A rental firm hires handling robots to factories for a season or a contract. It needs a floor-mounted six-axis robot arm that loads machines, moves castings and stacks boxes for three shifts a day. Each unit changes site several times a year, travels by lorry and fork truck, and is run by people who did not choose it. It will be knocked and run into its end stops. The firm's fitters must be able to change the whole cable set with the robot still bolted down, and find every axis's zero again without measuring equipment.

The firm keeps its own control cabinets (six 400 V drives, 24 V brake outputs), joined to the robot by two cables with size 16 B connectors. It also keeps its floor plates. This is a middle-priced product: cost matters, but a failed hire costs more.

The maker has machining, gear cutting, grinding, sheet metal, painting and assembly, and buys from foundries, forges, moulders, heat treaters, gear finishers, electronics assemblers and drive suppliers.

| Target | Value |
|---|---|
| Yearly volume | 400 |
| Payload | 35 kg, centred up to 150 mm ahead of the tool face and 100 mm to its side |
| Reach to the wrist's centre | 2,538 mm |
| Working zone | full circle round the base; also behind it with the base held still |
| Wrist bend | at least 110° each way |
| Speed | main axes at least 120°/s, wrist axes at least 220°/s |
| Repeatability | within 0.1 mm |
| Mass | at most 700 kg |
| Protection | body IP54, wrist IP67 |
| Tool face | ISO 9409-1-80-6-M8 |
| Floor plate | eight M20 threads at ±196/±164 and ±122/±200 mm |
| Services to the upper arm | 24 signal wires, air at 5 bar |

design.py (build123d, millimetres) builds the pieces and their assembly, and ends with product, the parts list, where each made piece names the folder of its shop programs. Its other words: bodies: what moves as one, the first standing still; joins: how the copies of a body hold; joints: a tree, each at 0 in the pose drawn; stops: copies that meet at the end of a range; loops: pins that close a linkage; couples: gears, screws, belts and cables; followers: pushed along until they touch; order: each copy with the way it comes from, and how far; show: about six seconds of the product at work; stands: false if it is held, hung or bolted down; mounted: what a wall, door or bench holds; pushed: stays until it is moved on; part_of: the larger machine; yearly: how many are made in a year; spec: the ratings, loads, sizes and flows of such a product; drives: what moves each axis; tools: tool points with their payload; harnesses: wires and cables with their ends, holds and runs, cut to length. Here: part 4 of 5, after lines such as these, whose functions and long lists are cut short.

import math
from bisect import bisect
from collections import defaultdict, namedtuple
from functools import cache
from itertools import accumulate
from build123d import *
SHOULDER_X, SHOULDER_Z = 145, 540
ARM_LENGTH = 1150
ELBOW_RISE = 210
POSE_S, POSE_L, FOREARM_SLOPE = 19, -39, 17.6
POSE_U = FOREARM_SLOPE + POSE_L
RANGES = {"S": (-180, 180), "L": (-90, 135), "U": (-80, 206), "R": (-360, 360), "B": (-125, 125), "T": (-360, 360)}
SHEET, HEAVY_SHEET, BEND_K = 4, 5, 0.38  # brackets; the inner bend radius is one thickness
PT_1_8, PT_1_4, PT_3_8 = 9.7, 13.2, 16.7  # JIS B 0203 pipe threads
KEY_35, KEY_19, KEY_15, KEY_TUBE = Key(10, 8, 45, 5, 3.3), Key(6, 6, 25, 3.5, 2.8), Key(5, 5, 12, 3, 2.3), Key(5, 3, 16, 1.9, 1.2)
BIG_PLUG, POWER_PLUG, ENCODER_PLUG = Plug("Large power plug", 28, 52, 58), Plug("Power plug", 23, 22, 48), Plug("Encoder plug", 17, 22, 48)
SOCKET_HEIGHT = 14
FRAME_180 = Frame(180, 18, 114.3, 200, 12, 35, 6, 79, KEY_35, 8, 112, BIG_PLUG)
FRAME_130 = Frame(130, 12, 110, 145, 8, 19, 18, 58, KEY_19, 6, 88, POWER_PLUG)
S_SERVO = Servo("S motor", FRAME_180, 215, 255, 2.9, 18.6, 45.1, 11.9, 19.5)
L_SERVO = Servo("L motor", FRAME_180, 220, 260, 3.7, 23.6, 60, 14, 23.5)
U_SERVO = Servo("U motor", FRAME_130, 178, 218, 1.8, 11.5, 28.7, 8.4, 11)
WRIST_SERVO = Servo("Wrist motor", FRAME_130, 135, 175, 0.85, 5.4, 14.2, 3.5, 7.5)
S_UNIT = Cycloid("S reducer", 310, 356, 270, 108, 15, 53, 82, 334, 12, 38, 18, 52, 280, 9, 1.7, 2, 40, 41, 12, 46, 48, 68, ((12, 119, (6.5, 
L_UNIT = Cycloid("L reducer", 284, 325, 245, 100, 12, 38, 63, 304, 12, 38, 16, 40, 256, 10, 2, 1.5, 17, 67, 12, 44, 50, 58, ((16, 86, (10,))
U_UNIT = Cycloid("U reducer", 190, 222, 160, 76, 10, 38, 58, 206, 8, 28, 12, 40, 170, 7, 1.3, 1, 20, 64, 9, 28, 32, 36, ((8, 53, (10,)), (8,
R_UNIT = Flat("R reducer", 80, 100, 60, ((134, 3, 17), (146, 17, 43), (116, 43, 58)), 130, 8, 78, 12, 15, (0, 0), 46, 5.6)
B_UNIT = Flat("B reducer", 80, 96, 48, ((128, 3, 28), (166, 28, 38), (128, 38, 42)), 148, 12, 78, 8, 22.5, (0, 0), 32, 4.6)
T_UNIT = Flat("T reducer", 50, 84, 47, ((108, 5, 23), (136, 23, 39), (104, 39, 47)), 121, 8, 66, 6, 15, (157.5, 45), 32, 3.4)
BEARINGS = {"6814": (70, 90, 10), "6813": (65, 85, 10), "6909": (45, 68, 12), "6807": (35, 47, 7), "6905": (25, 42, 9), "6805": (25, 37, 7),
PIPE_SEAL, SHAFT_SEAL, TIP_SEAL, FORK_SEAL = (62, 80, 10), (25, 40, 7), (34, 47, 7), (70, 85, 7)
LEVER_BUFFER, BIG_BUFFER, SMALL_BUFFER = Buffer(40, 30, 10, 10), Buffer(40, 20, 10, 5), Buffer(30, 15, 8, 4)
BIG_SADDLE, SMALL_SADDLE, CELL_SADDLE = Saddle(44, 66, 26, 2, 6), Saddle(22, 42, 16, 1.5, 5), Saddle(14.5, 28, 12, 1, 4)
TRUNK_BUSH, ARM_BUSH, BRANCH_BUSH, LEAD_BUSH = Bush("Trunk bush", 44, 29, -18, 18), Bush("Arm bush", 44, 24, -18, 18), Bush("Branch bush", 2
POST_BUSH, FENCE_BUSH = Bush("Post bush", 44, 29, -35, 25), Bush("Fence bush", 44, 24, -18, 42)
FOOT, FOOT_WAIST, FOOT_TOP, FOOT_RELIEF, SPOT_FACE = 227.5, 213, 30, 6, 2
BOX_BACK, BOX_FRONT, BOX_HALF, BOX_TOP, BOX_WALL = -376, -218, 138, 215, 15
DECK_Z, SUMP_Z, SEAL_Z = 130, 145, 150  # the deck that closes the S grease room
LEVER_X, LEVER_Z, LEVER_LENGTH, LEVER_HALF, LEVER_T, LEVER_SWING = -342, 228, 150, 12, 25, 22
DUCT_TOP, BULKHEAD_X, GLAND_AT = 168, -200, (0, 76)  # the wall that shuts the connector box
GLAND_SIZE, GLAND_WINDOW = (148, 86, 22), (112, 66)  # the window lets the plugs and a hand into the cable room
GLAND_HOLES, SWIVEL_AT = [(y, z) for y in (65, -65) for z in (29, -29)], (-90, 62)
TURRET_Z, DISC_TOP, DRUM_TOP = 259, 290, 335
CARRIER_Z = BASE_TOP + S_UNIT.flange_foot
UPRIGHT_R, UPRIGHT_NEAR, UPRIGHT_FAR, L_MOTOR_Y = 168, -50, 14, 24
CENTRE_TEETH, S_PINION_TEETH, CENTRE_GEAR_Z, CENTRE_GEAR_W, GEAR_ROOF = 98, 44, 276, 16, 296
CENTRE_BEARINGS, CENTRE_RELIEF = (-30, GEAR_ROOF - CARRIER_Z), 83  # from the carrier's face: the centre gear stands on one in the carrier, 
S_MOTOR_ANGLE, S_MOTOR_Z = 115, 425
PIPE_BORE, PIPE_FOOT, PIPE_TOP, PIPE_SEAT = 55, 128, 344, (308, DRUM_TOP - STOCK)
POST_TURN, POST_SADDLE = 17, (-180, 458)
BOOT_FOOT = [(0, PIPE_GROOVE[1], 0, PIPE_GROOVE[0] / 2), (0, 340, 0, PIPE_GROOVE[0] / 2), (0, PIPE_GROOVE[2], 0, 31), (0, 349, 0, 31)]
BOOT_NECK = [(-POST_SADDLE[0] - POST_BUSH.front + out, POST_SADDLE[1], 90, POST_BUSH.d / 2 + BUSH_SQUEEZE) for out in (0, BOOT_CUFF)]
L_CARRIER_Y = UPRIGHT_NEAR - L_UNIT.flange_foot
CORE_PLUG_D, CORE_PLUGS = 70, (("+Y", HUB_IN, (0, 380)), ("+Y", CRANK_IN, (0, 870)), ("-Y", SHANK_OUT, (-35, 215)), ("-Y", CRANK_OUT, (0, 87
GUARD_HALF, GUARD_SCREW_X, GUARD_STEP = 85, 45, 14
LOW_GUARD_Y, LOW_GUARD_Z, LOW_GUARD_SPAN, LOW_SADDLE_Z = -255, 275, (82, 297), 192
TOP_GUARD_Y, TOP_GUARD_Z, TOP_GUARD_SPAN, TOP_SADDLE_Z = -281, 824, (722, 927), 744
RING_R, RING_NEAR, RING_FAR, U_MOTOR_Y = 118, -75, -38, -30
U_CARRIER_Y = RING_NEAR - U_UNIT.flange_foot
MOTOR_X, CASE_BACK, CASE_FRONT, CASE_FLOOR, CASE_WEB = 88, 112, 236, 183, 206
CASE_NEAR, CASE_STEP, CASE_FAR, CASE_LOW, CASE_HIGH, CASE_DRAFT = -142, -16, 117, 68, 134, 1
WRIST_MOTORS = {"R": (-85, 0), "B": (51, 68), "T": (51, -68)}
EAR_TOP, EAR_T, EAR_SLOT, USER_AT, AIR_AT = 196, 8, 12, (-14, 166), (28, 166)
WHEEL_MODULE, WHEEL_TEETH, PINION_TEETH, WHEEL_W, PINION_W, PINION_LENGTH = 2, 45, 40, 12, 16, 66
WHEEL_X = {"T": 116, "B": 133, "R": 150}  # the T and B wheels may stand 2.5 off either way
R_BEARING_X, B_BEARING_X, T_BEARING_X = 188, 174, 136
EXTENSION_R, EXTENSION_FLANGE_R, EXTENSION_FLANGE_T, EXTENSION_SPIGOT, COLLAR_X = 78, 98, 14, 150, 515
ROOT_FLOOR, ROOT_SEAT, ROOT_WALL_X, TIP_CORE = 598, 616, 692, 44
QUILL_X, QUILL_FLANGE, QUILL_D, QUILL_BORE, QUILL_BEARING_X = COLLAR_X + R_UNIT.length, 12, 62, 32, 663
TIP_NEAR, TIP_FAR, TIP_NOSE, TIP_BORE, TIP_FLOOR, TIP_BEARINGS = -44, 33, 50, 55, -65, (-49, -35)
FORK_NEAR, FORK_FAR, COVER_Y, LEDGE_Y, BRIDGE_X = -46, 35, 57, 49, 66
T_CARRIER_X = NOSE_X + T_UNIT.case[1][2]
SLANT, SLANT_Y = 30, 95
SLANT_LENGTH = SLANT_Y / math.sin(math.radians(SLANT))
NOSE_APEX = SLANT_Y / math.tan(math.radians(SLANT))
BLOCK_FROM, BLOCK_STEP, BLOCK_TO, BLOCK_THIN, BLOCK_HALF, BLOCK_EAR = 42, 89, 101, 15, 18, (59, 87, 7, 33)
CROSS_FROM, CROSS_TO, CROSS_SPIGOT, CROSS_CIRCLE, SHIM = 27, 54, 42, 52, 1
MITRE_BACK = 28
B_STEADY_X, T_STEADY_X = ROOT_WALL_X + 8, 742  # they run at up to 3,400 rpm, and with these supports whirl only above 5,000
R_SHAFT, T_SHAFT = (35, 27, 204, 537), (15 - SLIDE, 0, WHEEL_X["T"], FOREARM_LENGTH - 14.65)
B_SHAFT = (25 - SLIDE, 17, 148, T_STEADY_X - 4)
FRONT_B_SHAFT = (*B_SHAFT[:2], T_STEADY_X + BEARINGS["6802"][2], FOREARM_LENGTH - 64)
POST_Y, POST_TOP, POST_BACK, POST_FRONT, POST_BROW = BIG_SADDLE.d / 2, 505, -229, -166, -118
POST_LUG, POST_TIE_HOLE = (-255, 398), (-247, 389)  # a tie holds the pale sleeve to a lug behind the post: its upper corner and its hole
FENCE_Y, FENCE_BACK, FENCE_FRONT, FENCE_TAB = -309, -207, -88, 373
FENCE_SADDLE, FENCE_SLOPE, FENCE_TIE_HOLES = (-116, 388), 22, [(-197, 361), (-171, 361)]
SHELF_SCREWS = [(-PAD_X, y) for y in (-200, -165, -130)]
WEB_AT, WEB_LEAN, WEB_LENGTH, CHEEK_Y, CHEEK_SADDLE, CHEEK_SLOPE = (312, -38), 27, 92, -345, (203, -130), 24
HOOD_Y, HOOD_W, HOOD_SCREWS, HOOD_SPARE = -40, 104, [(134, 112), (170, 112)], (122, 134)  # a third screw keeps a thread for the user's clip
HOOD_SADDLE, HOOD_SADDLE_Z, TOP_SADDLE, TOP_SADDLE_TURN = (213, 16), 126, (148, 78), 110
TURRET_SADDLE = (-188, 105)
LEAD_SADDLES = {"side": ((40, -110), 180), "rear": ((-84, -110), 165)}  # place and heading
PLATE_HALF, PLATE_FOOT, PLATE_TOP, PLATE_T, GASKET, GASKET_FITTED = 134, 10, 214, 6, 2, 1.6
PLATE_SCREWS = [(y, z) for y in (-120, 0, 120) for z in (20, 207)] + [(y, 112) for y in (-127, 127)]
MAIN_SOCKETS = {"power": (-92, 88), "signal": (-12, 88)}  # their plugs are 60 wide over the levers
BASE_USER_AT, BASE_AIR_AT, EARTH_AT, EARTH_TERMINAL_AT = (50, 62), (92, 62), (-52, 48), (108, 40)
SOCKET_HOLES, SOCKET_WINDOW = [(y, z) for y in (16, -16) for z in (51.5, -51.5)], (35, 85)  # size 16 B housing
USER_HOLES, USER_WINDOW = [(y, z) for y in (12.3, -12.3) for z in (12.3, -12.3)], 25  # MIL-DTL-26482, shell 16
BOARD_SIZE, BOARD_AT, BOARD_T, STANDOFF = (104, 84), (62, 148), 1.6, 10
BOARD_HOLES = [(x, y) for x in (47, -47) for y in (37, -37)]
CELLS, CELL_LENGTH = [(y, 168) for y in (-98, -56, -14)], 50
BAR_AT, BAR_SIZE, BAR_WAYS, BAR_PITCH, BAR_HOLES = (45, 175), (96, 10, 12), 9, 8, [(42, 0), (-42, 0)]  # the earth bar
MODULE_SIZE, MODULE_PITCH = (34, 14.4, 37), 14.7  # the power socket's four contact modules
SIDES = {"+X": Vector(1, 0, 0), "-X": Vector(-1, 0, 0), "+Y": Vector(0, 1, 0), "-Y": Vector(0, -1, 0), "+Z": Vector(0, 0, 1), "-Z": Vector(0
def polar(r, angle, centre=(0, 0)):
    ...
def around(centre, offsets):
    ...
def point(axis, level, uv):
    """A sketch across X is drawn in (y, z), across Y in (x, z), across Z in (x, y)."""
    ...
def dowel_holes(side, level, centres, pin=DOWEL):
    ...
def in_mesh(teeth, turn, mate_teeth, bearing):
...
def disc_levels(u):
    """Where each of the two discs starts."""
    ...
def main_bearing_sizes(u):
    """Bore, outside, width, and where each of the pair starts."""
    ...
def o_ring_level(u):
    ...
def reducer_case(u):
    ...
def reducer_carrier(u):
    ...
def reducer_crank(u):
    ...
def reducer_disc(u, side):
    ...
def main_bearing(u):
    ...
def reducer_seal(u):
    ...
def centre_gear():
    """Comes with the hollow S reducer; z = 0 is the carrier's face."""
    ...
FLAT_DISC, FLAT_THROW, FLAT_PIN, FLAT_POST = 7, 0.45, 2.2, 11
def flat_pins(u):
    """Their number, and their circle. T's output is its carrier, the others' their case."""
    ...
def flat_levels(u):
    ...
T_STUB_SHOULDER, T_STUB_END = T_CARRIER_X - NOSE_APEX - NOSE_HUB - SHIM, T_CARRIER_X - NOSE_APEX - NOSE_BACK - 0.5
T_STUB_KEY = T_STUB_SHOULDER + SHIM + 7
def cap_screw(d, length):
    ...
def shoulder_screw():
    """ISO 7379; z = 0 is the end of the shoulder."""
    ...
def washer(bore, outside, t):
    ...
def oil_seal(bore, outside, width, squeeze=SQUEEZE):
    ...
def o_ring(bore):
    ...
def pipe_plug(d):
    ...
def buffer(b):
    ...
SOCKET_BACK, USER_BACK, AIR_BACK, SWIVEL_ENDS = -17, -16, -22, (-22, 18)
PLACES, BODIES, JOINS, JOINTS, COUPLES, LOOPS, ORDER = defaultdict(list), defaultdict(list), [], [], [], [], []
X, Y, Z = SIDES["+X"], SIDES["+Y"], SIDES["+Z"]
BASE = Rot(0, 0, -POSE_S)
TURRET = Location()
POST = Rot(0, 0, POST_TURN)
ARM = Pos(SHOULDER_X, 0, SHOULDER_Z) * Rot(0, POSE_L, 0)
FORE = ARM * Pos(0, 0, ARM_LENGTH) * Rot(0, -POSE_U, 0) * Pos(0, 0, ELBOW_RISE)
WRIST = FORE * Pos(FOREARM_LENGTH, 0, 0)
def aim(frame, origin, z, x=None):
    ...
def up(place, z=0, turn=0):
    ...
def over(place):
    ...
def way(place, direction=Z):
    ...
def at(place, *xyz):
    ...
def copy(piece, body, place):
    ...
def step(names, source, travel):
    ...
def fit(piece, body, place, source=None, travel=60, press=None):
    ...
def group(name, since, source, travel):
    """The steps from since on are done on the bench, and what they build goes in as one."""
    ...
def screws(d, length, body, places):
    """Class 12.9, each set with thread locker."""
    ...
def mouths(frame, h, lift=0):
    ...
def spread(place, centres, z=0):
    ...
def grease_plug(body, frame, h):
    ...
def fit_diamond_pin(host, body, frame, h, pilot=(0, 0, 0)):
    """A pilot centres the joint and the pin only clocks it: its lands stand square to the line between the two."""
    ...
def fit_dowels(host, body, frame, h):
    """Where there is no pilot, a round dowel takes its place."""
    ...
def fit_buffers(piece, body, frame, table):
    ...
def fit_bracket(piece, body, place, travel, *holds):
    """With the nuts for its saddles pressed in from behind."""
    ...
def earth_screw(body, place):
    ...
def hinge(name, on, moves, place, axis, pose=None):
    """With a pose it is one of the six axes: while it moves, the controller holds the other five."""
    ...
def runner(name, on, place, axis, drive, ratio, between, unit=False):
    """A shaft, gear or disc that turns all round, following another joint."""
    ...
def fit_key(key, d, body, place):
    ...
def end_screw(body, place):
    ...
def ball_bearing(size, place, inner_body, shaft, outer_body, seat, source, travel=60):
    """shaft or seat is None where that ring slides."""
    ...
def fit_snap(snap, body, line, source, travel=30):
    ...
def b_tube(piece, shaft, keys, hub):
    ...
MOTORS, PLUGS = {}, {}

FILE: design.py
def servo(axis, m, body, place, shaft, gear, plug_turns):
    """A motor with its gear, built on the bench. shaft is the place of the rotor; gear is (piece, place, end screw's seat, its length)."""
    since, rotor, f = len(ORDER), f"{axis} rotor", m.frame
    parts = [copy(f"{m.name} {part}", body, place) for part in ("frame", "stator", "brake", "encoder")] + [copy(f"{m.name} rotor", rotor, shaft)]
    step(parts, None, 0)
    MOTORS[axis] = [parts[1], parts[4]]
    fit_key(f.key, f.shaft, rotor, up(shaft, motor_key_at(f)))
    piece, gear_place, seat, length = gear
    name = fit(piece, rotor, gear_place, way(shaft), 100)
    if m is WRIST_SERVO:
        fit("End washer M6", rotor, up(shaft, seat - 2), way(shaft), 20)
    screws(f.end_screw, length, rotor, [up(shaft, seat)])
    group(f"{axis} motor", since, way(place, -Z), 200)
    for (plug, socket), kind, turn in zip(motor_sockets(m).items(), ("power", "encoder"), plug_turns):
        PLUGS[f"{axis} {kind}"] = plug, body, parts[0], up(aim(place, socket, X, -Z), SOCKET_HEIGHT - 10, turn)
    return name


def two_stage(axis, u, place, case_body, carrier_body, direction):
    """A two-stage reducer, whose cranks ride in the carrier. It is built on the bench and returns where that began."""
    since, (_, _, _, levels) = len(ORDER), main_bearing_sizes(u)
    case, carrier = copy(f"{u.name} case", case_body, place), copy(f"{u.name} carrier", carrier_body, place)
    others = [*(copy(f"{u.name} bearing", case_body, up(place, z)) for z in levels), copy(f"{u.name} seal", case_body, over(up(place, -u.case_top)))]
    cranks = [copy(f"{u.name} crank", f"{axis} crank {k + 1}", p) for k, p in enumerate(spread(place, crank_centres(u)))]
    moving, sign = (case, -1) if u is U_UNIT else (carrier, 1)
    for tag, side, z in zip("AB", (1, -1), disc_levels(u)):
        others.append(copy(f"{u.name} disc {tag}", f"{axis} disc {tag}", place * Pos(side * u.throw, 0, z)))
        runner(f"{axis} disc {tag}", f"{axis} crank 1", place * Pos(crank_centres(u)[0][0] + side * u.throw, 0, z + u.disc / 2), direction, axis, sign * u.pins, [others[-1], moving], True)
    for k, p in enumerate(spread(place, crank_centres(u), 5 - u.plate)):
        runner(f"{axis} crank {k + 1}", carrier_body, p, direction, f"{axis} disc A", -1, [cranks[k], others[-2]], True)
    if u is S_UNIT:  # the centre gear's lower bearing lies under the crank gears, and comes fitted
        others += [copy(f"S centre bearing {part}", body, up(place, CENTRE_BEARINGS[0])) for part, body in (("inner", "S centre gear"), ("outer", carrier_body))]
    step([case, carrier, *cranks, *others], None, 0)
    fit(f"{axis} O-ring", case_body, up(place, o_ring_level(u)), way(place, -Z), 40)
    return since


def single_stage(axis, u, place, case_body, carrier_body, direction):
    """A single-stage reducer, whose two discs ride on its input shaft."""
    fixed, moving = (case_body, "carrier") if u is T_UNIT else (carrier_body, "case")
    pins = flat_pins(u)[0]
    parts = [copy(f"{u.name} case", case_body, place), copy(f"{u.name} carrier", carrier_body, place), copy(f"{u.name} input", f"{axis} input", place)]
    for tag, side, z in zip("AB", (1, -1), flat_levels(u)):
        parts.append(copy(f"{u.name} disc {tag}", f"{axis} disc {tag}", place * Pos(side * FLAT_THROW, 0, z)))
        runner(f"{axis} disc {tag}", f"{axis} input", place * Pos(side * FLAT_THROW, 0, z + FLAT_DISC / 2), direction, axis, pins if u is T_UNIT else -pins, [parts[-1], f"{u.name} {moving}-1"], True)
    runner(f"{axis} input", fixed, up(place, 10), direction, f"{axis} disc A", -u.ratio / pins, [parts[2], parts[3]], True)
    return parts


def sun_turn(u):
    return in_mesh(u.planet, 0, u.sun, 180)


def sun_ratio(u):
    return 1 + u.pins * u.planet / u.sun


ALONG = way(FORE, X)
hinge("S", "base", "turret", Pos(0, 0, CARRIER_Z - 35), Z, POSE_S)
hinge("L", "turret", "arm", ARM * Pos(0, L_CARRIER_Y + 35, 0), Y, POSE_L)
hinge("U", "arm", "elbow", ARM * Pos(0, U_CARRIER_Y + 25, ARM_LENGTH), -Y, POSE_U)
hinge("R", "elbow", "forearm", FORE * Pos(COLLAR_X + 10, 0, 0), ALONG, 0)
hinge("B", "forearm", "wrist", WRIST, -Y, 0)
hinge("T", "wrist", "flange", WRIST * Pos(T_CARRIER_X - 10, 0, 0), ALONG, 0)
ABOVE, BELOW, NEAR, FAR, BEHIND = list(Z), list(-Z), list(-Y), list(Y), way(FORE, -X)
LOW_GUARD, TOP_GUARD = aim(ARM, (0, LOW_GUARD_Y, 0), -Y, X), aim(ARM, (0, TOP_GUARD_Y - GUARD_STEP, 0), -Y, X)
SADDLES = {
    "post": (BIG_SADDLE, "turret", aim(POST, point("Y", POST_Y, POST_SADDLE), -Y, X)),
    "fence": (BIG_SADDLE, "turret", aim(TURRET, point("Y", FENCE_Y, FENCE_SADDLE), Y, point("Y", 0, polar(1, FENCE_SLOPE)))),
    "low": (BIG_SADDLE, "arm", up(LOW_GUARD * Pos(0, LOW_SADDLE_Z), GUARD_STEP + SHEET, 90)),
    "high": (BIG_SADDLE, "arm", up(TOP_GUARD * Pos(0, TOP_SADDLE_Z), SHEET, 90)),
    "cheek": (BIG_SADDLE, "elbow", aim(FORE, point("Y", CHEEK_Y, CHEEK_SADDLE), Y, point("Y", 0, polar(1, CHEEK_SLOPE)))),
    "hood": (BIG_SADDLE, "elbow", up(FORE * Pos(*HOOD_SADDLE), HOOD_SADDLE_Z, 180)),
    "top": (SMALL_SADDLE, "elbow", FORE * TOP_SADDLE_PLACE),
    "turret": (SMALL_SADDLE, "turret", up(Pos(*TURRET_SADDLE), DISC_TOP, 90)),
    "far": (SMALL_SADDLE, "elbow", aim(FORE, point("Y", CASE_FAR + 2, FAR_SADDLE), Y, Z)),
    **{hold: (SMALL_SADDLE, "elbow", aim(FORE, point("Y", CASE_FAR + 2 + HEAVY_SHEET, centre), Y, point("Y", 0, polar(1, heading)))) for hold, (centre, heading) in LEAD_SADDLES.items()},
}
# Each saddle squeezes a bush onto the wires, and the sleeves end on the bushes; the turret's holds a conduit.
FILLERS = {"post": POST_BUSH, "fence": FENCE_BUSH, **dict.fromkeys(("low", "high", "cheek", "hood"), ARM_BUSH), "top": BRANCH_BUSH, "far": BRANCH_BUSH, **dict.fromkeys(LEAD_SADDLES, LEAD_BUSH)}

# The faces of motors, reducers and covers that close a grease room get liquid sealant, which is not drawn
# ---- Base and S axis
fit("Base", "base", BASE)
step([copy("Anchor washer", "base", p) for p in mouths(BASE, BASE_HOLES["anchors"], -SPOT_FACE)], ABOVE, 40)
step([copy("Anchor screw", "base", p) for p in mouths(BASE, BASE_HOLES["anchors"], 3 - SPOT_FACE)], ABOVE, 60)
fit("Pipe seal", "base", up(BASE, SEAL_Z - PIPE_SEAL[2]), ABOVE, 100, "Base-1")
grease_plug("base", BASE, BASE_HOLES["grease outlet"])
fit_diamond_pin("Base-1", "base", BASE, BASE_HOLES["reducer dowel"])
LEVER = BASE * Pos(LEVER_X, 0, LEVER_Z)
fit_buffers("Lever buffer", "base", BASE, BASE_HOLES)
fit("Stop lever", "stop lever", up(LEVER, 0.1), ABOVE)
fit("Lever screw", "base", LEVER, ABOVE)
JOINTS.append({"name": "stop lever", "type": "hinge", "on": "base", "moves": "stop lever", "at": at(LEVER, 0, 0, LEVER_T / 2), "axis": ABOVE, "range": [-LEVER_SWING, LEVER_SWING]})
S_PLACE = up(TURRET, CARRIER_Z, S_MOTOR_ANGLE)
group("S reducer", two_stage("S", S_UNIT, S_PLACE, "base", "turret", Z), ABOVE, 150)
screws(12, 50, "base", spread(S_PLACE, case_bolts(S_UNIT), -S_UNIT.flange_top))
bench = len(ORDER)
fit("S centre gear", "S centre gear", up(S_PLACE, 0, sun_turn(S_UNIT)))
ball_bearing("6814", up(S_PLACE, CENTRE_BEARINGS[1]), "S centre gear", "S centre gear-1", "turret", None, ABOVE, 20)
group("centre gear", bench, ABOVE, 60)
runner("S centre gear", "turret", up(TURRET, GEAR_ROOF + 5), Z, "S crank 1", -S_UNIT.planet / S_UNIT.sun, ["S centre gear-1", "S reducer crank-1"])
bench = len(ORDER)
fit("Turret", "turret", TURRET)
fit_diamond_pin("Turret-1", "turret", TURRET, TURRET_HOLES["carrier dowel"])
fit_diamond_pin("Turret-1", "turret", TURRET, TURRET_HOLES["reducer dowel"], point("Y", 0, SHOULDER))
fit("Cable pipe", "turret", TURRET, BELOW, 140, "Turret-1")
for place in (over(up(TURRET, PIPE_FOOT)), up(TURRET, PIPE_TOP)):
    fit("Pipe grommet", "turret", place, way(place), 30, "Cable pipe-1")
group("turret", bench, ABOVE, 200)
screws(12, 70, "turret", mouths(TURRET, TURRET_HOLES["carrier screws"]))
fit("Motor base", "turret", Pos(*S_MOTOR_AT, DRUM_TOP), ABOVE, 420)
S_MOTOR = aim(TURRET, (*S_MOTOR_AT, S_MOTOR_Z), -Z, -X)
S_SHAFT = over(Pos(*S_MOTOR_AT, S_MOTOR_Z) * Rot(0, 0, in_mesh(CENTRE_TEETH, S_MOTOR_ANGLE + sun_turn(S_UNIT), S_PINION_TEETH, S_MOTOR_ANGLE)))
servo("S", S_SERVO, "turret", S_MOTOR, S_SHAFT, ("S input gear", S_SHAFT, S_GEAR.seat, 60), (180, -90))
runner("S rotor", "turret", S_MOTOR, Z, "S centre gear", -CENTRE_TEETH / S_PINION_TEETH, ["S input gear-1", "S centre gear-1"])
screws(12, 130, "turret", spread(over(S_MOTOR), motor_bolts(FRAME_180), FRAME_180.plate))
grease_plug("turret", TURRET, TURRET_HOLES["S grease inlet"])
screws(5, 8, "turret", mouths(TURRET, TURRET_HOLES["switch dog"]))

# ---- L axis and lower arm
L_PLACE = aim(ARM, (0, L_CARRIER_Y, 0), -Y, -Z)
group("L reducer", two_stage("L", L_UNIT, L_PLACE, "turret", "arm", Y), NEAR, 260)
screws(12, 45, "turret", spread(L_PLACE, case_bolts(L_UNIT), -L_UNIT.flange_top))
L_MOTOR = aim(TURRET, (SHOULDER_X, L_MOTOR_Y, SHOULDER_Z), -Y, -Z)
L_SHAFT = up(L_PLACE, L_CARRIER_Y - L_MOTOR_Y, sun_turn(L_UNIT))
servo("L", L_SERVO, "turret", L_MOTOR, L_SHAFT, ("L input gear", L_SHAFT, L_GEAR.seat, 70), (-70, -90))
runner("L rotor", "turret", L_MOTOR, Y, "L crank 1", -sun_ratio(L_UNIT) / L_UNIT.pins, ["L input gear-1", "L reducer crank-1"])
screws(12, 35, "turret", spread(over(L_MOTOR), motor_bolts(FRAME_180), FRAME_180.plate))
grease_plug("turret", TURRET, TURRET_HOLES["L grease outlet"])
TURRET_BRACKET = aim(POST, (0, POST_Y + SHEET, 0), -Y, X)
fit_bracket("Turret bracket", "turret", TURRET_BRACKET, 200, "post", "fence")
screws(8, 16, "turret", spread(TURRET, SHELF_SCREWS, DRUM_TOP + SHEET))
bench = len(ORDER)
fit("Lower arm", "arm", ARM)
for side, y, centre in CORE_PLUGS:
    fit("Core plug", "arm", aim(ARM, point("Y", y, centre), SIDES[side]), list(SIDES[side]), 30, "Lower arm-1")
fit_diamond_pin("Lower arm-1", "arm", ARM, ARM_HOLES["L dowel"])
fit_diamond_pin("Lower arm-1", "arm", ARM, ARM_HOLES["U dowel"], point("Y", 0, ELBOW))
fit_buffers("Large buffer", "arm", ARM, ARM_HOLES)
group("lower arm", bench, NEAR, 40)
screws(16, 80, "arm", mouths(ARM, ARM_HOLES["large L screws"]))
screws(10, 80, "arm", mouths(ARM, ARM_HOLES["small L screws"]))
grease_plug("arm", ARM, ARM_HOLES["L grease inlet"])

# ---- U axis and elbow
U_PLACE = aim(ARM, (0, U_CARRIER_Y, ARM_LENGTH), -Y, Z)
bench = two_stage("U", U_UNIT, U_PLACE, "elbow", "arm", -Y)
fit_diamond_pin("U reducer case-1", "elbow", U_PLACE, dowel_holes("-Z", -U_UNIT.flange_foot, case_dowel(U_UNIT)))
fit("Elbow housing", "elbow", FORE, FAR, 120)
screws(8, 40, "elbow", spread(U_PLACE, case_bolts(U_UNIT), -U_UNIT.flange_top))
fit_buffers("Small buffer", "elbow", FORE, ELBOW_HOLES)
group("elbow", bench, FAR, 120)
screws(8, 60, "arm", mouths(ARM, ARM_HOLES["U screws"]))
U_MOTOR = aim(FORE, (0, U_MOTOR_Y, -ELBOW_RISE), -Y, X)
U_SHAFT = up(U_PLACE, U_CARRIER_Y - U_MOTOR_Y, sun_turn(U_UNIT))
servo("U", U_SERVO, "elbow", U_MOTOR, U_SHAFT, ("U input gear", U_SHAFT, U_GEAR.seat, 55), (30, 90))
runner("U rotor", "elbow", U_MOTOR, -Y, "U crank 1", -sun_ratio(U_UNIT) / U_UNIT.pins, ["U input gear-1", "U reducer crank-1"])
screws(8, 25, "elbow", spread(over(U_MOTOR), motor_bolts(FRAME_130), FRAME_130.plate))
grease_plug("arm", ARM, ARM_HOLES["U grease inlet"])
grease_plug("elbow", FORE, ELBOW_HOLES["U grease outlet"])
grease_plug("elbow", FORE, ELBOW_HOLES["R grease outlet"])

# ---- R axis and forearm
LINE, TIP = aim(FORE, (0, 0, 0), X, Y), aim(WRIST, (0, 0, 0), X, Y)
ball_bearing("6909", up(LINE, R_BEARING_X), "R input", "R wheel-1", "elbow", "Elbow housing-1", BEHIND, 120)
fit_snap(CASE_SNAP, "elbow", LINE, BEHIND, 120)
bench = len(ORDER)
fit("R shaft", "R input", up(LINE, R_SHAFT[2]))
for middle in shaft_keys(R_SHAFT)[1]:
    fit_key(KEY_TUBE, R_SHAFT[0], "R input", up(LINE, R_SHAFT[2] + middle))
WHEELS = {axis: up(LINE, x) for axis, x in WHEEL_X.items()}
fit("R wheel", "R input", WHEELS["R"], BEHIND, press="R shaft-1")
group("R shaft", bench, BEHIND, 460)
fit_snap(R_WHEEL.snaps[0], "R input", WHEELS["R"], ALONG, 360)
fit_diamond_pin("Elbow housing-1", "elbow", FORE, ELBOW_HOLES["extension dowel"])
fit("Extension", "elbow", FORE, ALONG, 340)
screws(8, 30, "elbow", mouths(FORE, EXTENSION_HOLES["screws"]))
fit_diamond_pin("Extension-1", "elbow", FORE, EXTENSION_HOLES["reducer dowel"])
step(single_stage("R", R_UNIT, up(LINE, COLLAR_X), "forearm", "elbow", ALONG), ALONG, 80)
bench = len(ORDER)
fit("R quill", "elbow", LINE)
fit("Quill ring", "elbow", up(LINE, QUILL_BEARING_X), ALONG, 40, "R quill-1")
fit_snap(QUILL_SNAP, "elbow", LINE, ALONG)
group("R quill", bench, ALONG, 20)
screws(6, 90, "elbow", spread(LINE, inner_bolts(R_UNIT), QUILL_ROOT))

# ---- The forearm is built on the bench. The two long shafts go in as one through its nose, and each is located at its bevel by snap rings.
forearm = len(ORDER)
fit("Forearm", "forearm", FORE)
ball_bearing("6805", up(LINE, B_STEADY_X), "B shaft", None, "forearm", "Forearm-1", BEHIND, 180)
fit("Shim 45", "forearm", up(TIP, TIP_FLOOR), ALONG, 130)
shafts = len(ORDER)
fit("Tip cartridge", "forearm", TIP)
for k in (1, 2):
    ball_bearing("6807", up(TIP, TIP_BEARINGS[1] - k * BEARINGS["6807"][2]), "B shaft", "B drive bevel-1", "forearm", "Tip cartridge-1", BEHIND)
fit_snap(CARTRIDGE_SNAP, "forearm", TIP, BEHIND)
fit("B drive bevel", "B shaft", TIP, ALONG, 70)
fit_snap(B_DRIVE.snaps[0], "B shaft", TIP, BEHIND, 50)
fit("Tip seal", "forearm", up(TIP, CARTRIDGE_ENDS[0] + 1), BEHIND, 40, "Tip cartridge-1")
b_tube("Front B shaft", FRONT_B_SHAFT, 2, "B drive bevel-1")
bench = len(ORDER)
fit("B sleeve", "B shaft", up(LINE, T_STEADY_X), press="Front B shaft-1")
ball_bearing("6802", up(LINE, T_STEADY_X), "T shaft", None, "B shaft", "B sleeve-1", ALONG)
group("B sleeve", bench, BEHIND, 60)
b_tube("B shaft", B_SHAFT, 1, "B sleeve-1")
bench, T_LINE = len(ORDER), up(LINE, T_SHAFT[2])
fit("T shaft", "T shaft", T_LINE)
fit_snap(T_SHAFT_SNAPS[1], "T shaft", T_LINE, ALONG, 40)
fit("Shim 15", "T shaft", up(TIP, T_FRONT_BEARING[0] - SHIM), ALONG, 40)
ball_bearing("6902", up(TIP, T_FRONT_BEARING[0]), "T shaft", None, "B shaft", "B drive bevel-1", ALONG)
fit("Shim 15", "T shaft", up(TIP, T_FRONT_BEARING[1]), ALONG, 40)
fit_key(KEY_15, 15, "T shaft", up(T_LINE, shaft_keys(T_SHAFT)[1][1]))
group("T shaft", bench, ALONG, 1120)
fit_snap(B_DRIVE.snaps[1], "B shaft", TIP, ALONG)
fit("T drive bevel", "T shaft", TIP, ALONG, 40)
end_screw("T shaft", up(LINE, T_SHAFT[3]))
group("long shafts", shafts, ALONG, 1180)
fit("Set screw", "forearm", aim(WRIST, (SET_SCREW_X, -SET_SCREW_TIP, 0), -Y), NEAR, 30)
# The seal follows its shaft, in sight through the open root, over the tube's lead and a thimble on the empty keyseat.
fit("Shaft seal", "forearm", over(up(LINE, ROOT_WALL_X + SHAFT_SEAL[2])), BEHIND, 600, "Forearm-1")
fit("Quill bearing", "forearm", up(LINE, QUILL_BEARING_X), BEHIND, 600, "Forearm-1")
fit_snap(ROOT_SNAP, "forearm", LINE, BEHIND, 600)

fit_diamond_pin("Forearm-1", "forearm", FORE, FOREARM_HOLES["root dowel"])
grease_plug("forearm", FORE, FOREARM_HOLES["R grease inlet"])
fit("Nose cap", "forearm", up(TIP, TIP_NOSE), ALONG, 30, "Forearm-1")
group("forearm", forearm, ALONG, 600)
screws(6, 70, "forearm", spread(LINE, outer_bolts(R_UNIT), ROOT_SEAT))

# ---- The rear ends float: the B tube slides in its bearing and its wheel, and both wheels go with the T shaft along their wider pinions.
ball_bearing("6905", up(LINE, B_BEARING_X), "B shaft", None, "R input", "R wheel-1", BEHIND, 90)
fit_snap(R_WHEEL.snaps[1], "R input", WHEELS["R"], BEHIND, 90)
B_KEY = up(LINE, B_SHAFT[2] + shaft_keys(B_SHAFT)[1][0])
fit_key(KEY_TUBE, B_SHAFT[0], "B shaft", B_KEY)
fit_snap(T_SHAFT_SNAPS[0], "T shaft", T_LINE, BEHIND, 40)
bench = len(ORDER)
fit("B wheel", "B wheel", WHEELS["B"])
ball_bearing("6902", up(LINE, T_BEARING_X), "T shaft", None, "B wheel", "B wheel-1", BEHIND)
fit_snap(B_WHEEL.snaps[0], "B wheel", WHEELS["B"], BEHIND)
group("B wheel", bench, BEHIND, 90)
fit("Shim 15", "T shaft", up(LINE, T_BEARING_X - SHIM), BEHIND, 40)
T_KEY = up(T_LINE, shaft_keys(T_SHAFT)[1][0])
fit_key(KEY_15, 15, "T shaft", T_KEY)
fit("T wheel", "T wheel", WHEELS["T"], BEHIND)
end_screw("T shaft", over(WHEELS["T"]))


def keyed_across(name, on, shaft_body, key_place, d, axis):
    """A gear that turns in one link, keyed to a shaft that turns in the next: through its key it takes the motion of both."""
    hinge(name, on, name, key_place, axis)
    LOOPS.append({"between": [name, shaft_body], "at": at(key_place, d / 2, 0, 0), "axis": list(axis)})


keyed_across("B wheel", "elbow", "B shaft", B_KEY, B_SHAFT[0], ALONG)
keyed_across("T wheel", "elbow", "T shaft", T_KEY, T_SHAFT[0], ALONG)

# ---- Wrist
fit("Wrist body", "wrist", WRIST, ALONG, 160)
fit_diamond_pin("Forearm-1", "forearm", FORE, FOREARM_HOLES["B carrier dowel"], point("Y", 0, WRIST_AT))
for name in ("B reducer dowel", "T reducer dowel"):
    fit_diamond_pin("Wrist body-1", "wrist", WRIST, WRIST_HOLES[name])
fit_dowels("Wrist body-1", "wrist", WRIST, WRIST_HOLES["block dowels"])
B_PLACE = aim(WRIST, (0, TIP_NEAR, 0), -Y, X)
bench = len(ORDER)
fit("B driven bevel", "B input", aim(WRIST, (0, 0, 0), Y, X))
fit("Shim 15", "B input", up(B_PLACE, -SHIM), NEAR)
fit_key(KEY_15, 15, "B input", up(B_PLACE, TIP_NEAR - B_DRIVEN.seated))
step(single_stage("B", B_UNIT, B_PLACE, "wrist", "forearm", -Y), NEAR, 80)
end_screw("B input", up(B_PLACE, TIP_NEAR - B_INPUT_END))
group("B reducer", bench, NEAR, 100)
screws(6, 50, "forearm", spread(B_PLACE, inner_bolts(B_UNIT), B_UNIT.length - 7))
SIDE_COVER = up(B_PLACE, B_UNIT.case[1][2])
fit("Side cover", "wrist", SIDE_COVER, NEAR)
screws(6, 30, "wrist", mouths(SIDE_COVER, SIDE_COVER_HOLES["screws"]))
runner("B shaft", "forearm", up(TIP, TIP_BEARINGS[0] + 7), ALONG, "B input", 1, ["B drive bevel-1", "B driven bevel-1"])

T_PLACE = aim(WRIST, (T_CARRIER_X, 0, 0), -X, Y)
bench = len(ORDER)
step(single_stage("T", T_UNIT, T_PLACE, "wrist", "flange", ALONG), None, 0)
fit("Shim 15", "T input", up(T_PLACE, T_STUB_SHOULDER), BEHIND, 30)
fit_key(KEY_15, 15, "T input", up(T_PLACE, T_STUB_KEY))
fit("T driven bevel", "T input", up(TIP, NOSE_APEX), BEHIND, 40)
end_screw("T input", over(up(TIP, NOSE_APEX + NOSE_BACK)))
group("T reducer", bench, ALONG, 100)
screws(6, 25, "wrist", spread(TIP, outer_bolts(T_UNIT), T_CARRIER_X - T_UNIT.case[1][1]))
TOOL_FLANGE = up(TIP, T_CARRIER_X)
fit_diamond_pin("T reducer carrier-1", "flange", T_PLACE, dowel_holes("-Z", 0, carrier_dowel(T_UNIT)))
fit("Tool flange", "flange", TOOL_FLANGE, ALONG)
screws(6, 16, "flange", mouths(TOOL_FLANGE, FLANGE_HOLES["screws"]))

CROSS = aim(WRIST, (0, 0, 0), Y, X)
bench = len(ORDER)
fit("Cross housing", "forearm", CROSS)
ball_bearing("6902", up(CROSS, CROSS_FROM), "cross shaft", None, "forearm", "Cross housing-1", NEAR)
fit("Ring spacer", "cross shaft", up(CROSS, CROSS_FROM + 7), FAR, 40)
ball_bearing("6902", up(CROSS, CROSS_TO - 7), "cross shaft", None, "forearm", "Cross housing-1", FAR)
fit("Cross shaft", "cross shaft", over(CROSS), NEAR)
group("cross shaft", bench, FAR, 80)
screws(4, 25, "forearm", mouths(CROSS, CROSS_HOLES["screws"]))
fit("Fork seal", "wrist", up(CROSS, FORK_FAR), FAR, 60, "Wrist body-1")
ball_bearing("6813", up(CROSS, FORK_BEARING_Y), "forearm", "Cross housing-1", "wrist", "Wrist body-1", FAR)
fit_snap(FORK_SNAP, "forearm", CROSS, FAR)
fit("Shim 15", "cross shaft", up(CROSS, CROSS_TO), FAR, 30)
CROSS_KEY = up(CROSS, -CROSS_SHAFT.seated)
fit_key(KEY_15, 15, "cross shaft", CROSS_KEY)
fit("Cross bevel", "cross bevel", up(CROSS, SLANT_Y), FAR, 30)
end_screw("cross shaft", up(CROSS, SLANT_Y + CROSS_FACE))
keyed_across("cross shaft", "forearm", "cross bevel", CROSS_KEY, 15, -Y)

SLOPE = aim(WRIST, (0, SLANT_Y, 0), SLANT_WAY, Vector(polar(1, 90 - SLANT)))
bench = len(ORDER)
fit("Slant block", "wrist", WRIST)
ball_bearing("6902", up(SLOPE, SLANT_BEARING), "slant shaft", None, "wrist", "Slant block-1", way(SLOPE), 30)
fit("Circlip 28", "wrist", up(SLOPE, SLANT_SHOULDER), way(SLOPE), 30)
fit("Needle bearing", "wrist", up(SLOPE, BLOCK_FROM), way(SLOPE, -Z), 40, "Slant block-1")
fit("Slant shaft", "slant shaft", up(SLOPE, SLANT_LENGTH), way(SLOPE), 90)
for start in SLANT_RINGS[::-1]:
    fit("Needle ring", "slant shaft", up(SLOPE, start), way(SLOPE, -Z), 80)
fit("Shim 15", "slant shaft", up(SLOPE, -CROSS_BACK), way(SLOPE, -Z), 30)
fit_key(KEY_15, 15, "slant shaft", up(SLOPE, SLANT_LENGTH + SLANT_SHAFT.seated))
fit("Slant bevel", "slant shaft", over(SLOPE), way(SLOPE, -Z), 30)
end_screw("slant shaft", up(over(SLOPE), CROSS_FACE))
group("slant shaft", bench, FAR, 90)
screws(4, 10, "wrist", mouths(WRIST, BLOCK_HOLES["heads"], -BLOCK_HOLES["heads"].depth))
runner("slant shaft", "wrist", up(SLOPE, SLANT_SHOULDER - 3), way(SLOPE), "T input", -1, ["Slant shaft-1", "T driven bevel-1"])
runner("cross bevel", "wrist", CROSS_KEY, Y, "slant shaft", 1, ["Cross bevel-1", "Slant bevel-1"])
runner("T shaft", "forearm", up(TIP, -MITRE_BACK - 4), ALONG, "cross shaft", -1, ["T drive bevel-1", "Cross shaft-1"])
fit("Gear cover", "wrist", WRIST, FAR)
screws(4, 16, "wrist", mouths(WRIST, GEAR_COVER_HOLES["screws"]))
grease_plug("wrist", SIDE_COVER, SIDE_COVER_HOLES["grease inlet"])
grease_plug("flange", TOOL_FLANGE, FLANGE_HOLES["grease outlet"])

# ---- Wrist motors
fit_dowels("Elbow housing-1", "elbow", FORE, ELBOW_HOLES["plate dowels"])
fit("Motor plate", "elbow", FORE, BEHIND, 260)
screws(6, 30, "elbow", mouths(FORE, MOTOR_PLATE_HOLES["screws"]))
for axis, sockets in (("R", Z), ("B", Y), ("T", Y)):
    y, z = WRIST_MOTORS[axis]
    motor = aim(FORE, (MOTOR_X, y, z), X, sockets)
    shaft = LINE * Pos(y, z, MOTOR_X) * Rot(0, 0, in_mesh(WHEEL_TEETH, 0, PINION_TEETH, math.degrees(math.atan2(z, y))))
    seat = FRAME_130.shoulder + PINION_LENGTH
    place = over(up(shaft, seat)) if axis == "R" else up(shaft, FRAME_130.shoulder)
    name = servo(axis, WRIST_SERVO, "elbow", motor, shaft, ("Middle pinion" if axis == "B" else "End pinion", place, seat + 2, 40), (0, 0))
    screws(8, 25, "elbow", spread(over(motor), motor_bolts(FRAME_130), FRAME_130.plate))
    if axis == "R":
        screws(4, 6, "elbow", [aim(motor, (0, FRAME_130.square / 2, -FRAME_130.plate / 2), Y)])
    runner(f"{axis} rotor", "elbow", motor, ALONG, "R input" if axis == "R" else f"{axis} wheel", -WHEEL_TEETH / PINION_TEETH, [name, f"{axis} wheel-1"])

# ---- Cable brackets, sockets and plugs
fit_bracket("Low guard", "arm", LOW_GUARD, 60, "low")
screws(8, 16, "arm", mouths(ARM, ARM_HOLES["low guard"], SHEET))
fit_bracket("Top guard", "arm", TOP_GUARD, 60, "high")
screws(8, 16, "arm", mouths(ARM, ARM_HOLES["top guard"], SHEET))
fit_bracket("Elbow bracket", "elbow", aim(FORE, point("Y", CASE_NEAR, WEB_AT), -Y, point("Y", 0, polar(1, -WEB_LEAN))), 200, "cheek")
screws(6, 16, "elbow", mouths(FORE, ELBOW_HOLES["bracket screws"], HEAVY_SHEET))
fit("Lead bracket", "elbow", aim(FORE, (0, CASE_FAR + 2, 0), Y, X), FAR)
screws(6, 16, "elbow", mouths(FORE, ELBOW_HOLES["lead bracket"], HEAVY_SHEET))
USER_OUT, AIR_OUT = (aim(FORE, (CASE_BACK - EAR_T, *centre), -X, Y) for centre in (USER_AT, AIR_AT))
fit("User socket", "elbow", USER_OUT, BEHIND)
screws(3, 8, "elbow", spread(USER_OUT, USER_HOLES, 3))
fit("Air fitting", "elbow", AIR_OUT, BEHIND)
GLAND, BAR = aim(BASE, (BULKHEAD_X, *GLAND_AT), -X, -Y), aim(BASE, (BOX_INNER, *BAR_AT), -X, -Y)
SWIVEL = mouths(BASE, BASE_HOLES["air swivel"])[0]
fit("Air swivel", "base", SWIVEL, way(SWIVEL), 220)
fit("Earth bar", "base", BAR, way(BAR), 200)
screws(5, 20, "base", spread(BAR, BAR_HOLES, BAR_SIZE[2]))
ARM_EARTH = mouths(ARM, ARM_HOLES["earth"])[0]
ARM_EARTH_SCREW = earth_screw("arm", ARM_EARTH)
ENDS = {name: {"on": motor, "drawn": fit(plug.name, body, place, way(place), 20), "by": "M17 7" if plug is ENCODER_PLUG else "M23 6", "keyed": "by its lead's length and label",
               "at": at(place, plug.reach, 0, plug.rise), "out": way(place, X)} for name, (plug, body, motor, place) in sorted(PLUGS.items())}

# ---- The harness comes finished. Its base ends, none over 37 across, go down the pipe one after another and are drawn through the bulkhead's window.
# Then gland, saddles and boot close round it; it comes out the same way, with the robot anchored.
HOLDS = {"base": {"by": fit(TRUNK_BUSH.name, "base", up(GLAND, GLAND_SIZE[2] / 2), way(GLAND), 200), "at": at(GLAND, 0, 0, GLAND_SIZE[2] / 2), "along": way(GLAND, -Z)}}
for turn in (180, 0):
    fit("Gland half", "base", up(GLAND, 0, turn), way(GLAND), 200)
screws(5, 30, "base", spread(GLAND, GLAND_HOLES, GLAND_SIZE[2]))
for hold, (s, body, place) in SADDLES.items():
    bush = hold in FILLERS and fit(FILLERS[hold].name, body, aim(place, (0, 0, s.d / 2), X), way(place))
    saddle = fit("Large saddle" if s is BIG_SADDLE else "Small saddle", body, place, way(place))
    HOLDS[hold] = {"by": bush or saddle, "at": at(place, 0, 0, s.d / 2), "along": way(place, X)}
    if bush:
        JOINS.append([saddle, bush, "clamp"])
    screws(s.screw, 12 if hold == "cheek" else 8 if hold in LEAD_SADDLES else 10, body, spread(place, saddle_holes(s, (0, 0), 0), s.t))
BOOT = up(POST, 0, 180)
BOOT_HALVES = [fit("Near boot half", "turret", BOOT, way(BOOT, Y), 20), fit("Far boot half", "turret", BOOT, way(BOOT, -Y), 20)]
JOINS.append([*BOOT_HALVES, "sew"])
for piece, (x, z, lean, _) in (("Large tie", BOOT_FOOT[0]), ("Small tie", BOOT_NECK[0])):
    tie = copy(piece, "turret", up(BOOT * Pos(x, 0, z) * Rot(0, lean, 0), 2))
    ORDER.append({"put": [tie], "in_place": "tied"})
    JOINS.extend([tie, half, "tie"] for half in BOOT_HALVES)
fit("Cable hood", "elbow", aim(FORE, (0, HOOD_Y, 0), -Y, X), way(FORE), 120)
screws(6, 16, "elbow", mouths(FORE, ELBOW_HOLES["hood screws"], SHEET))
screws(5, 8, "elbow", spread(PLACES["Cable hood"][0], [HOOD_SPARE], SHEET))

# ---- The connector plate, with the board and the cells on its inside
PLATE = aim(BASE, (BOX_BACK - GASKET_FITTED, 0, 0), -X, -Y)
OUTSIDE, INSIDE = way(PLATE), way(PLATE, -Z)
fit("Plate gasket", "base", up(PLATE, -GASKET_FITTED), OUTSIDE, 30)
bench = len(ORDER)
fit("Connector plate", "base", PLATE)
for kind, centre in MAIN_SOCKETS.items():
    fit(f"{kind.title()} socket", "base", PLATE * Pos(*centre, PLATE_T), OUTSIDE, 40)
    screws(4, 10, "base", spread(PLATE, around(centre, SOCKET_HOLES), PLATE_T + 4))
POWER_IN, SIGNAL_IN = spread(PLATE, MAIN_SOCKETS.values(), PLATE_T)
MODULES = dict(zip(("S and R", "L and B", "U and T", "brakes"), spread(POWER_IN, [(0, (k - 1.5) * MODULE_PITCH) for k in range(4)])))
step([copy("Contact module", "base", place) for place in MODULES.values()], INSIDE, 50)
USER_IN, AIR_IN = spread(PLATE, (BASE_USER_AT, BASE_AIR_AT), PLATE_T)
fit("User socket", "base", USER_IN, OUTSIDE, 40)
screws(3, 8, "base", spread(USER_IN, USER_HOLES, 3))
fit("Air fitting", "base", AIR_IN, OUTSIDE, 40)
fit("Lock nut", "base", over(up(AIR_IN, -PLATE_T)), INSIDE, 40)
EARTH = over(PLATE * Pos(*EARTH_AT))
EARTH_SCREW = earth_screw("base", EARTH)
EARTH_TERMINAL = PLATE * Pos(*EARTH_TERMINAL_AT, PLATE_T)
fit("Terminal washer", "base", EARTH_TERMINAL, OUTSIDE, 20)
screws(6, 10, "base", [up(EARTH_TERMINAL, 1.6)])
BOARD = PLATE * Pos(*BOARD_AT, -STANDOFF) * Rot(0, 180, 0)
step([copy("Spacer", "base", p) for p in spread(BOARD, BOARD_HOLES, -STANDOFF)], INSIDE, 20)
fit("Encoder board", "base", BOARD, INSIDE, 30)
screws(3, 6, "base", spread(BOARD, BOARD_HOLES, BOARD_T))
CELL_PLACES = [over(up(p, 0, -90)) for p in spread(PLATE, CELLS)]
for place in CELL_PLACES:
    cell = fit("Battery", "base", aim(place, (-CELL_LENGTH / 2, 0, CELL_SADDLE.d / 2), X), INSIDE, 30)
    JOINS.append([fit("Cell saddle", "base", place, INSIDE, 30), cell, "clamp"])
    screws(4, 6, "base", spread(place, saddle_holes(CELL_SADDLE, (0, 0), 0), CELL_SADDLE.t))
group("connector plate", bench, OUTSIDE, 60)
screws(6, 16, "base", spread(PLATE, PLATE_SCREWS, PLATE_T))


# ================================================================ Wiring
# The controller stands in a cabinet of its own (400 V three-phase, 4.5 kVA); its stop circuit cuts the drives and the brakes' supply.
#   Motors: one drive each, 400 V; S 11.9 A (29 peak), L 14 A (36), U 8.4 A (21), R, B and T 3.5 A (9); two to each of the power socket's 40 A modules.
#   Brakes: one 24 V output each, 1 A; its 10 A module, two wires to each power plug.
#   Encoders: 24 V, 0.2 A from the signal socket to the board, which gives 5 V, 0.75 A; a screened data pair and four supply wires to each encoder plug.
#   Screens: each drain wire goes to pin 7 (FG) at both ends; the board takes FG through its brass spacers to the plate, and on to the signal socket.
#   Back-up: three 3.6 V cells beside the board, each behind a fuse and a diode, for S and L, U and R, B and T.
#   Earth: from the power socket's leading contact to a bar on the base, and from there to each motor, the connector plate and the lower arm, on bared spots.
#     Turret and elbow are bonded by their motors, guards and brackets by their screws. The plate has an M6 terminal outside for the site's earth.
#   User: 24 wires and an earth, and one air hose, from the connector plate to the elbow.
AXES = list(RANGES)
SERVOS = dict(zip(AXES, (S_SERVO, L_SERVO, U_SERVO, WRIST_SERVO, WRIST_SERVO, WRIST_SERVO)))
LINK_NETS = ["+24V", "GND", *(f"{axis}_DATA{pole}" for axis in AXES for pole in "PN"), "FG"]
LINK_COLOURS = ["red", "black", *["blue", "white"] * len(AXES), "green"]
EARTH_WIRE = "4 mm2 flex 600 V green-yellow"
USER_PAIRS = {"user A": (7, 9), "user B": (6, -9)}  # columns of pins, and height over the socket
CUFF_GAP = 2  # from a bush to its sleeve
FORK = SADDLES["post"][2] * Pos(POST_BUSH.back, 0, BIG_SADDLE.d / 2)  # the S and L motors' leads leave the trunk at the end of the post's bush
SLEEVE, ELBOW_LOOP_Y = f"white sleeve {BIG_SADDLE.d}", TOP_GUARD_Y - GUARD_STEP - SHEET - BIG_SADDLE.d / 2
SHOULDER_LOOP_Y = LOW_GUARD_Y - GUARD_STEP - SHEET - BIG_SADDLE.d / 2


def encoder_nets(axis):
    return ["+5V", "GND", f"BAT{AXES.index(axis) // 2 + 1}", "GND", f"{axis}_DATAP", f"{axis}_DATAN", "FG"]


def motor_wires(axis):
    amps, k = SERVOS[axis].amps, AXES.index(axis)
    size = f"{4 if amps > 10 else 2.5 if amps > 5 else 0.75} mm2 flex 600 V"
    phases = [(f"{axis}_{phase}", f"{list(MODULES)[k % 3]}.{3 * (k // 3) + n}", f"{size} {colour}", amps) for n, phase, colour in zip((1, 2, 3), "UVW", ("red", "white", "black"))]
    brake = [(f"{axis}_{net}", f"brakes.{2 * k + n}", f"AWG22 flex 600 V {colour}", 1) for n, net, colour in ((1, "BRAKE", "brown"), (2, "BRAKE_0V", "blue"))]
    cores = [*phases, ("PE", f"earth bar.{k + 1}", f"{size} green-yellow", 0), *brake]
    return [[net, source, f"{axis} power.{pin}", wire, load] for pin, (net, source, wire, load) in enumerate(cores, 1)]


def encoder_cores(axis):
    colours = ("red", "black", "orange", "grey", "blue", "white", "screen")
    return [[net, str(k), str(k), colour, 0.125 if k < 3 else 0.01] for k, (net, colour) in enumerate(zip(encoder_nets(axis), colours), 1)]


def encoder_wires(axis):
    return [[net, f"{axis} port.{pin}", f"{axis} encoder.{pin}", f"AWG24 flex {colour}", amps] for net, pin, _, colour, amps in encoder_cores(axis)[:4]]


def encoder_cable(axis):
    return {"kind": "1x2x0.14 screened robot cable", "d": 2.9, "from": f"{axis} port", "to": f"{axis} encoder", "cores": encoder_cores(axis)[4:]}


def user_wires(socket):
    """From the two plug pairs behind the connector plate to a user socket."""
    pins = [f"{pair}.{k + 1}" for pair, (columns, _) in USER_PAIRS.items() for k in range(2 * columns)]
    return [[f"USER{k}" if k < 25 else "PE", pin, f"{socket}.{k}", "AWG24 flex 600 V " + ("grey" if k < 25 else "green-yellow"), 0.5] for k, pin in zip(range(1, 26), pins)]

def user_plugs(out, other):
    return {pair: {"by": f"Mini-Fit 2x{columns}", "at": at(USER_IN, 0, rise, -72), "out": out, "row": way(PLATE, X), "mates": f"{other}.{pair}"} for pair, (columns, rise) in USER_PAIRS.items()}


def sleeved(start, length, *via):
    """A pale sleeve from bush to bush; the taped wires run on alone through each saddle."""
    *points, end = via
    leaves = -CUFF_GAP if start == "fork" else FILLERS[start].front + CUFF_GAP
    cuffs = {f"after {start}": (start, leaves), f"before {end}": (end, FILLERS[end].back - CUFF_GAP)}
    for cuff, (hold, x) in cuffs.items():
        place = FORK if hold == "fork" else up(SADDLES[hold][2], BIG_SADDLE.d / 2 + 0.5)
        HOLDS[cuff] = {"at": at(place, x, 0, 0), "along": way(place, X)}
    return [*(run("tape", hold, abs(x) + 0.5, cuff) for cuff, (hold, x) in cuffs.items()), run(SLEEVE, f"after {start}", length, *points, f"before {end}")]


def socket_back(socket, host, place, depth, by, **more):
    return {"on": host, "drawn": socket, "by": by, "at": at(place, 0, 0, depth), "out": way(place, -Z), **more}


def port(number):
    return {"board": "Encoder board-1", "ref": f"J{number}", "keyed": "by its label"}


def run(cover, *via):
    return {"via": list(via), "cover": cover} if cover else list(via)


def lead(frame, *points):
    return [at(frame, *p) for p in points]


ENDS.update({
    **{name: socket_back(f"Contact module-{k}", "Power socket-1", place, SOCKET_BACK, f"heavy-duty {pins}", amps=amps, mm2=mm2, keyed="by its label")
       for k, ((name, place), (pins, amps, mm2)) in enumerate(zip(MODULES.items(), [(7, 40, 6)] * 3 + [(12, 10, 2.5)]), 1)},
    "socket earth": {"on": "Power socket-1", "by": "ferrule", "at": at(POWER_IN, 0, 36, SOCKET_BACK), "out": INSIDE},
    **user_plugs(INSIDE, "User link"),
    "user out": socket_back("User socket-1", "Motor plate-1", USER_OUT, USER_BACK, "M23 25"),
    "air in": {"on": "Air swivel-1", "by": "fitting", "at": at(SWIVEL, 0, 0, SWIVEL_ENDS[0]), "out": INSIDE},
    "air out": {"on": "Air fitting-1", "by": "fitting", "at": at(AIR_OUT, 0, 0, AIR_BACK), "out": ALONG},
    "earth": {"on": EARTH_SCREW, "by": "ring M5", "at": at(EARTH, 0, 0, 0), "out": ABOVE, "row": INSIDE},
    "arm earth": {"on": ARM_EARTH_SCREW, "by": "ring M5", "at": at(ARM_EARTH, 0, 0, 0), "out": way(ARM, -Z), "row": NEAR},
    "earth bar": {"on": "Earth bar-1", "by": "ferrule", "at": at(BAR, 0, -BAR_SIZE[1] / 2, BAR_SIZE[2] / 2), "out": BELOW, "row": way(BAR, X), "pitch": BAR_PITCH},
    **{f"{axis} port": port(k) for k, axis in enumerate(AXES, 1)},
})
HOLDS.update({
    "fork": {"at": at(FORK, 0, 0, 0), "along": way(FORK, X)},
    "post tie": {"tie": "Turret bracket-1", "at": at(POST, POST_LUG[0] - BIG_SADDLE.d / 2 - 1, POST_Y, POST_TIE_HOLE[1]), "along": BELOW},
    "box": {"at": at(GLAND, 0, 0, 50), "along": INSIDE},
    "room": {"at": at(BASE, -116, 42, 62), "along": way(BASE, Vector(4, 8, -1) / 9)},
})
RUNS = [
    # Long enough for the connector plate to fold out when cells or board are changed.
    *(run("sleeve", f"{axis} port", length, "box") for axis, length in zip(AXES, (280, 265, 260, 245, 245, 230))),
    *(run("sleeve", name, 200, "box") for name in MODULES),
    run(None, "socket earth", 215, "box"),
    *(run("sleeve", pair, 95, "box") for pair in USER_PAIRS),
    run(None, "earth", 210, "box"),
    run(None, "earth bar", 190, "box"),
    run("tape", "box", 39.5, "base"),
    run("sleeve", "base", 115, "room"),
    run(None, "air in", 164, "room"),
    # Over S the wires lie loose in their sleeve and stand 290 mm along the axis. That stretch alone twists 620 degrees a metre: the screened pairs bear 690,
    # the single wires 820 and more, and the hose turns with its swivel.
    run("grey sleeve 34", "room", 725, *lead(BASE, (-74, 78, 50), (-22, 50, 38), (-2, 10, 54), (0, 0, 80), (0, 0, 225), (0, 0, 370)), *lead(BOOT, (38, 0, 428), (110, 0, 457)), "post"),
    run("tape", "post", -POST_BUSH.back + 0.5, "fork"),
    run("sleeve", "fork", 355, [-250, -52, 456], [-264, 0, 457], [-236, 105, 478], "S power"),
    run("sleeve", "fork", 360, [-240, -48, 460], [-226, -10, 468], [-197, 10, 510], [-185, 22, 600], "S encoder"),
    run("conduit 16", "fork", 335, [-250, -38, 452], [-268, 8, 385], [-240, 48, 318], "turret"),
    run("conduit 16", "turret", 420, [-165, 215, 340], [-40, 255, 385], "L power"),
    run("sleeve", "turret", 440, [-170, 225, 355], [-50, 268, 440], "L encoder"),
    # The sleeve drops to its tie beside the lower arm's plane and only then crosses it, under the arm at its back stop.
    *sleeved("fork", 106, [-254, -66, 442], "post tie", 350, [-270, -80, 344], [-268, -135, 332], [-260, -210, 342], [-243, -262, 356], [-205, -287, 363], "fence"),
    *sleeved("fence", 464, *([x, SHOULDER_LOOP_Y, z] for x, z in ((-3, 410), (64, 424), (115, 462), (124, 518), (107, 579))), "low"),
    *sleeved("low", 514, "high"),
    run("sleeve", "low", 150, "arm earth"),
    *sleeved("high", 590, *(at(ARM, x, ELBOW_LOOP_Y, z) for x, z in ((-39, 898), (-66, 980), (-60, 1055), (-12, 1112), (71, 1142))), "cheek"),
    *sleeved("cheek", 505, *lead(FORE, (268, -290, -60), (305, -195, 20), (322, -90, 80), (298, 4, 135)), "hood"),
    run("sleeve", "hood", 106, "user out"),
    run(None, "hood", 94, "air out"),
    run("sleeve", "hood", 100, "top"),
    run("sleeve", "top", 230, at(FORE, 132, 150, 105), "far"),
    run("sleeve", "far", 185, at(FORE, 120, 165, -105), "U power"),
    run("sleeve", "far", 175, "U encoder"),
    run("sleeve", "far", 170, at(FORE, 120, 137, -85), "side"),
    run("sleeve", "side", 128, "rear"),
    run("sleeve", "rear", 425, *lead(FORE, (-140, 95, -70), (-155, 0, 0), (-130, -90, 80)), "R power"),
    run("sleeve", "rear", 410, *lead(FORE, (-155, 100, -75), (-190, 20, -10), (-165, -60, 60)), "R encoder"),
    run("sleeve", "rear", 305, *lead(FORE, (-150, 135, -40), (-135, 138, 70)), "B power"),
    run("sleeve", "rear", 270, *lead(FORE, (-155, 122, -50), (-155, 120, 45)), "B encoder"),
    run("sleeve", "rear", 180, *lead(FORE, (-140, 150, -85), (-135, 150, -50)), "T power"),
    run("sleeve", "rear", 185, *lead(FORE, (-150, 110, -100), (-170, 100, -72)), "T encoder"),
]
HARNESSES = [
    {"name": "Arm", "after": ENDS[max(PLUGS)]["drawn"], "ends": ENDS, "holds": HOLDS, "runs": RUNS,
     "wires": [*(wire for axis in AXES for wire in motor_wires(axis) + encoder_wires(axis)), *user_wires("user out"),
               *(["PE", f"earth bar.{k}", f"{end}.1", EARTH_WIRE] for k, end in enumerate(("socket earth", "earth", "arm earth"), len(AXES) + 1))],
     "cables": [*map(encoder_cable, AXES), {"kind": "PU hose 8x5", "d": 8, "from": "air in", "to": "air out"}]},
    {"name": "Air link", "after": "Plate gasket-1",
     "ends": {"plate": {"on": "Air fitting-2", "by": "fitting", "at": at(AIR_IN, 0, 0, AIR_BACK), "out": INSIDE},
              "swivel": {"on": "Air swivel-1", "by": "fitting", "at": at(SWIVEL, 0, 0, SWIVEL_ENDS[1]), "out": OUTSIDE}},
     "runs": [run(None, "plate", 194, "swivel")], "cables": [{"kind": "PU hose 8x5", "d": 8, "from": "plate", "to": "swivel"}]},
    {"name": "User link", "after": "Plate gasket-1",
     "ends": {"socket": socket_back("User socket-2", "Connector plate-1", USER_IN, USER_BACK, "M23 25"), **user_plugs(OUTSIDE, "Arm")},
     "runs": [run(None, "socket", 48, pair) for pair in USER_PAIRS], "wires": user_wires("socket")},
    {"name": "Signal link", "after": "Encoder board-1",
     "ends": {"socket": socket_back("Signal socket-1", "Connector plate-1", SIGNAL_IN, SOCKET_BACK, "heavy-duty 40", amps=5, mm2=0.5), "board": port(7)},
     "runs": [run("twisted", "socket", 105, "board")],
     "wires": [[net, f"socket.{k}", f"board.{k}", f"AWG24 flex {colour}", 0.01 if k > 2 else 0.2] for k, (net, colour) in enumerate(zip(LINK_NETS, LINK_COLOURS), 1)]},
    *({"name": f"Cell {k} lead", "after": f"Cell saddle-{k}",
       "ends": {"cell": {"on": f"Battery-{k}", "by": "lead", "at": at(place, CELL_LENGTH / 2, 0, CELL_SADDLE.d / 2), "out": way(place, X)}, "board": port(7 + k)},
       "runs": [run("twisted", "cell", 205 - 40 * k, at(place, CELL_LENGTH / 2 + 5, 0, 22 + 6 * k), "board")],
       "wires": [[f"CELL{k}", "cell.1", "board.1", "AWG26 red", 0.001], ["GND", "cell.2", "board.2", "AWG26 black", 0.001]]} for k, place in enumerate(CELL_PLACES, 1)),
]


def copies(name, piece):
    return [place * piece for place in PLACES[name]]


if __name__ == "__main__":
    assembly = Compound(children=[
        PLACES["Base"][0] * make_base(),  # Base-1
        *copies("Anchor washer", washer(21, 37, 3)),  # Anchor washer
        *copies("Anchor screw", cap_screw(20, FOOT_TOP)),  # Anchor screw
        PLACES["Pipe seal"][0] * oil_seal(*PIPE_SEAL),  # Pipe seal-1
        *copies("Large plug", pipe_plug(PT_3_8)),  # Large plug
        *copies("Lever buffer", buffer(LEVER_BUFFER)),  # Lever buffer
        *copies("Small buffer", buffer(SMALL_BUFFER)),  # Small buffer
        PLACES["Stop lever"][0] * make_stop_lever(),  # Stop lever-1
        PLACES["Lever screw"][0] * shoulder_screw(),  # Lever screw-1
        PLACES["S reducer case"][0] * reducer_case(S_UNIT),  # S reducer case-1
        PLACES["S reducer carrier"][0] * reducer_carrier(S_UNIT),  # S reducer carrier-1
        *copies("S reducer bearing", main_bearing(S_UNIT)),  # S reducer bearing
        PLACES["S reducer seal"][0] * reducer_seal(S_UNIT),  # S reducer seal-1
        *copies("S reducer crank", reducer_crank(S_UNIT)),  # S reducer crank
        PLACES["S reducer disc A"][0] * reducer_disc(S_UNIT, 1),  # S reducer disc A-1
        PLACES["S reducer disc B"][0] * reducer_disc(S_UNIT, -1),  # S reducer disc B-1
        PLACES["S O-ring"][0] * o_ring(S_UNIT.body - 3.2),  # S O-ring-1
        *copies("Screw M12x50", cap_screw(12, 50)),  # Screw M12x50
        PLACES["S centre gear"][0] * centre_gear(),  # S centre gear-1
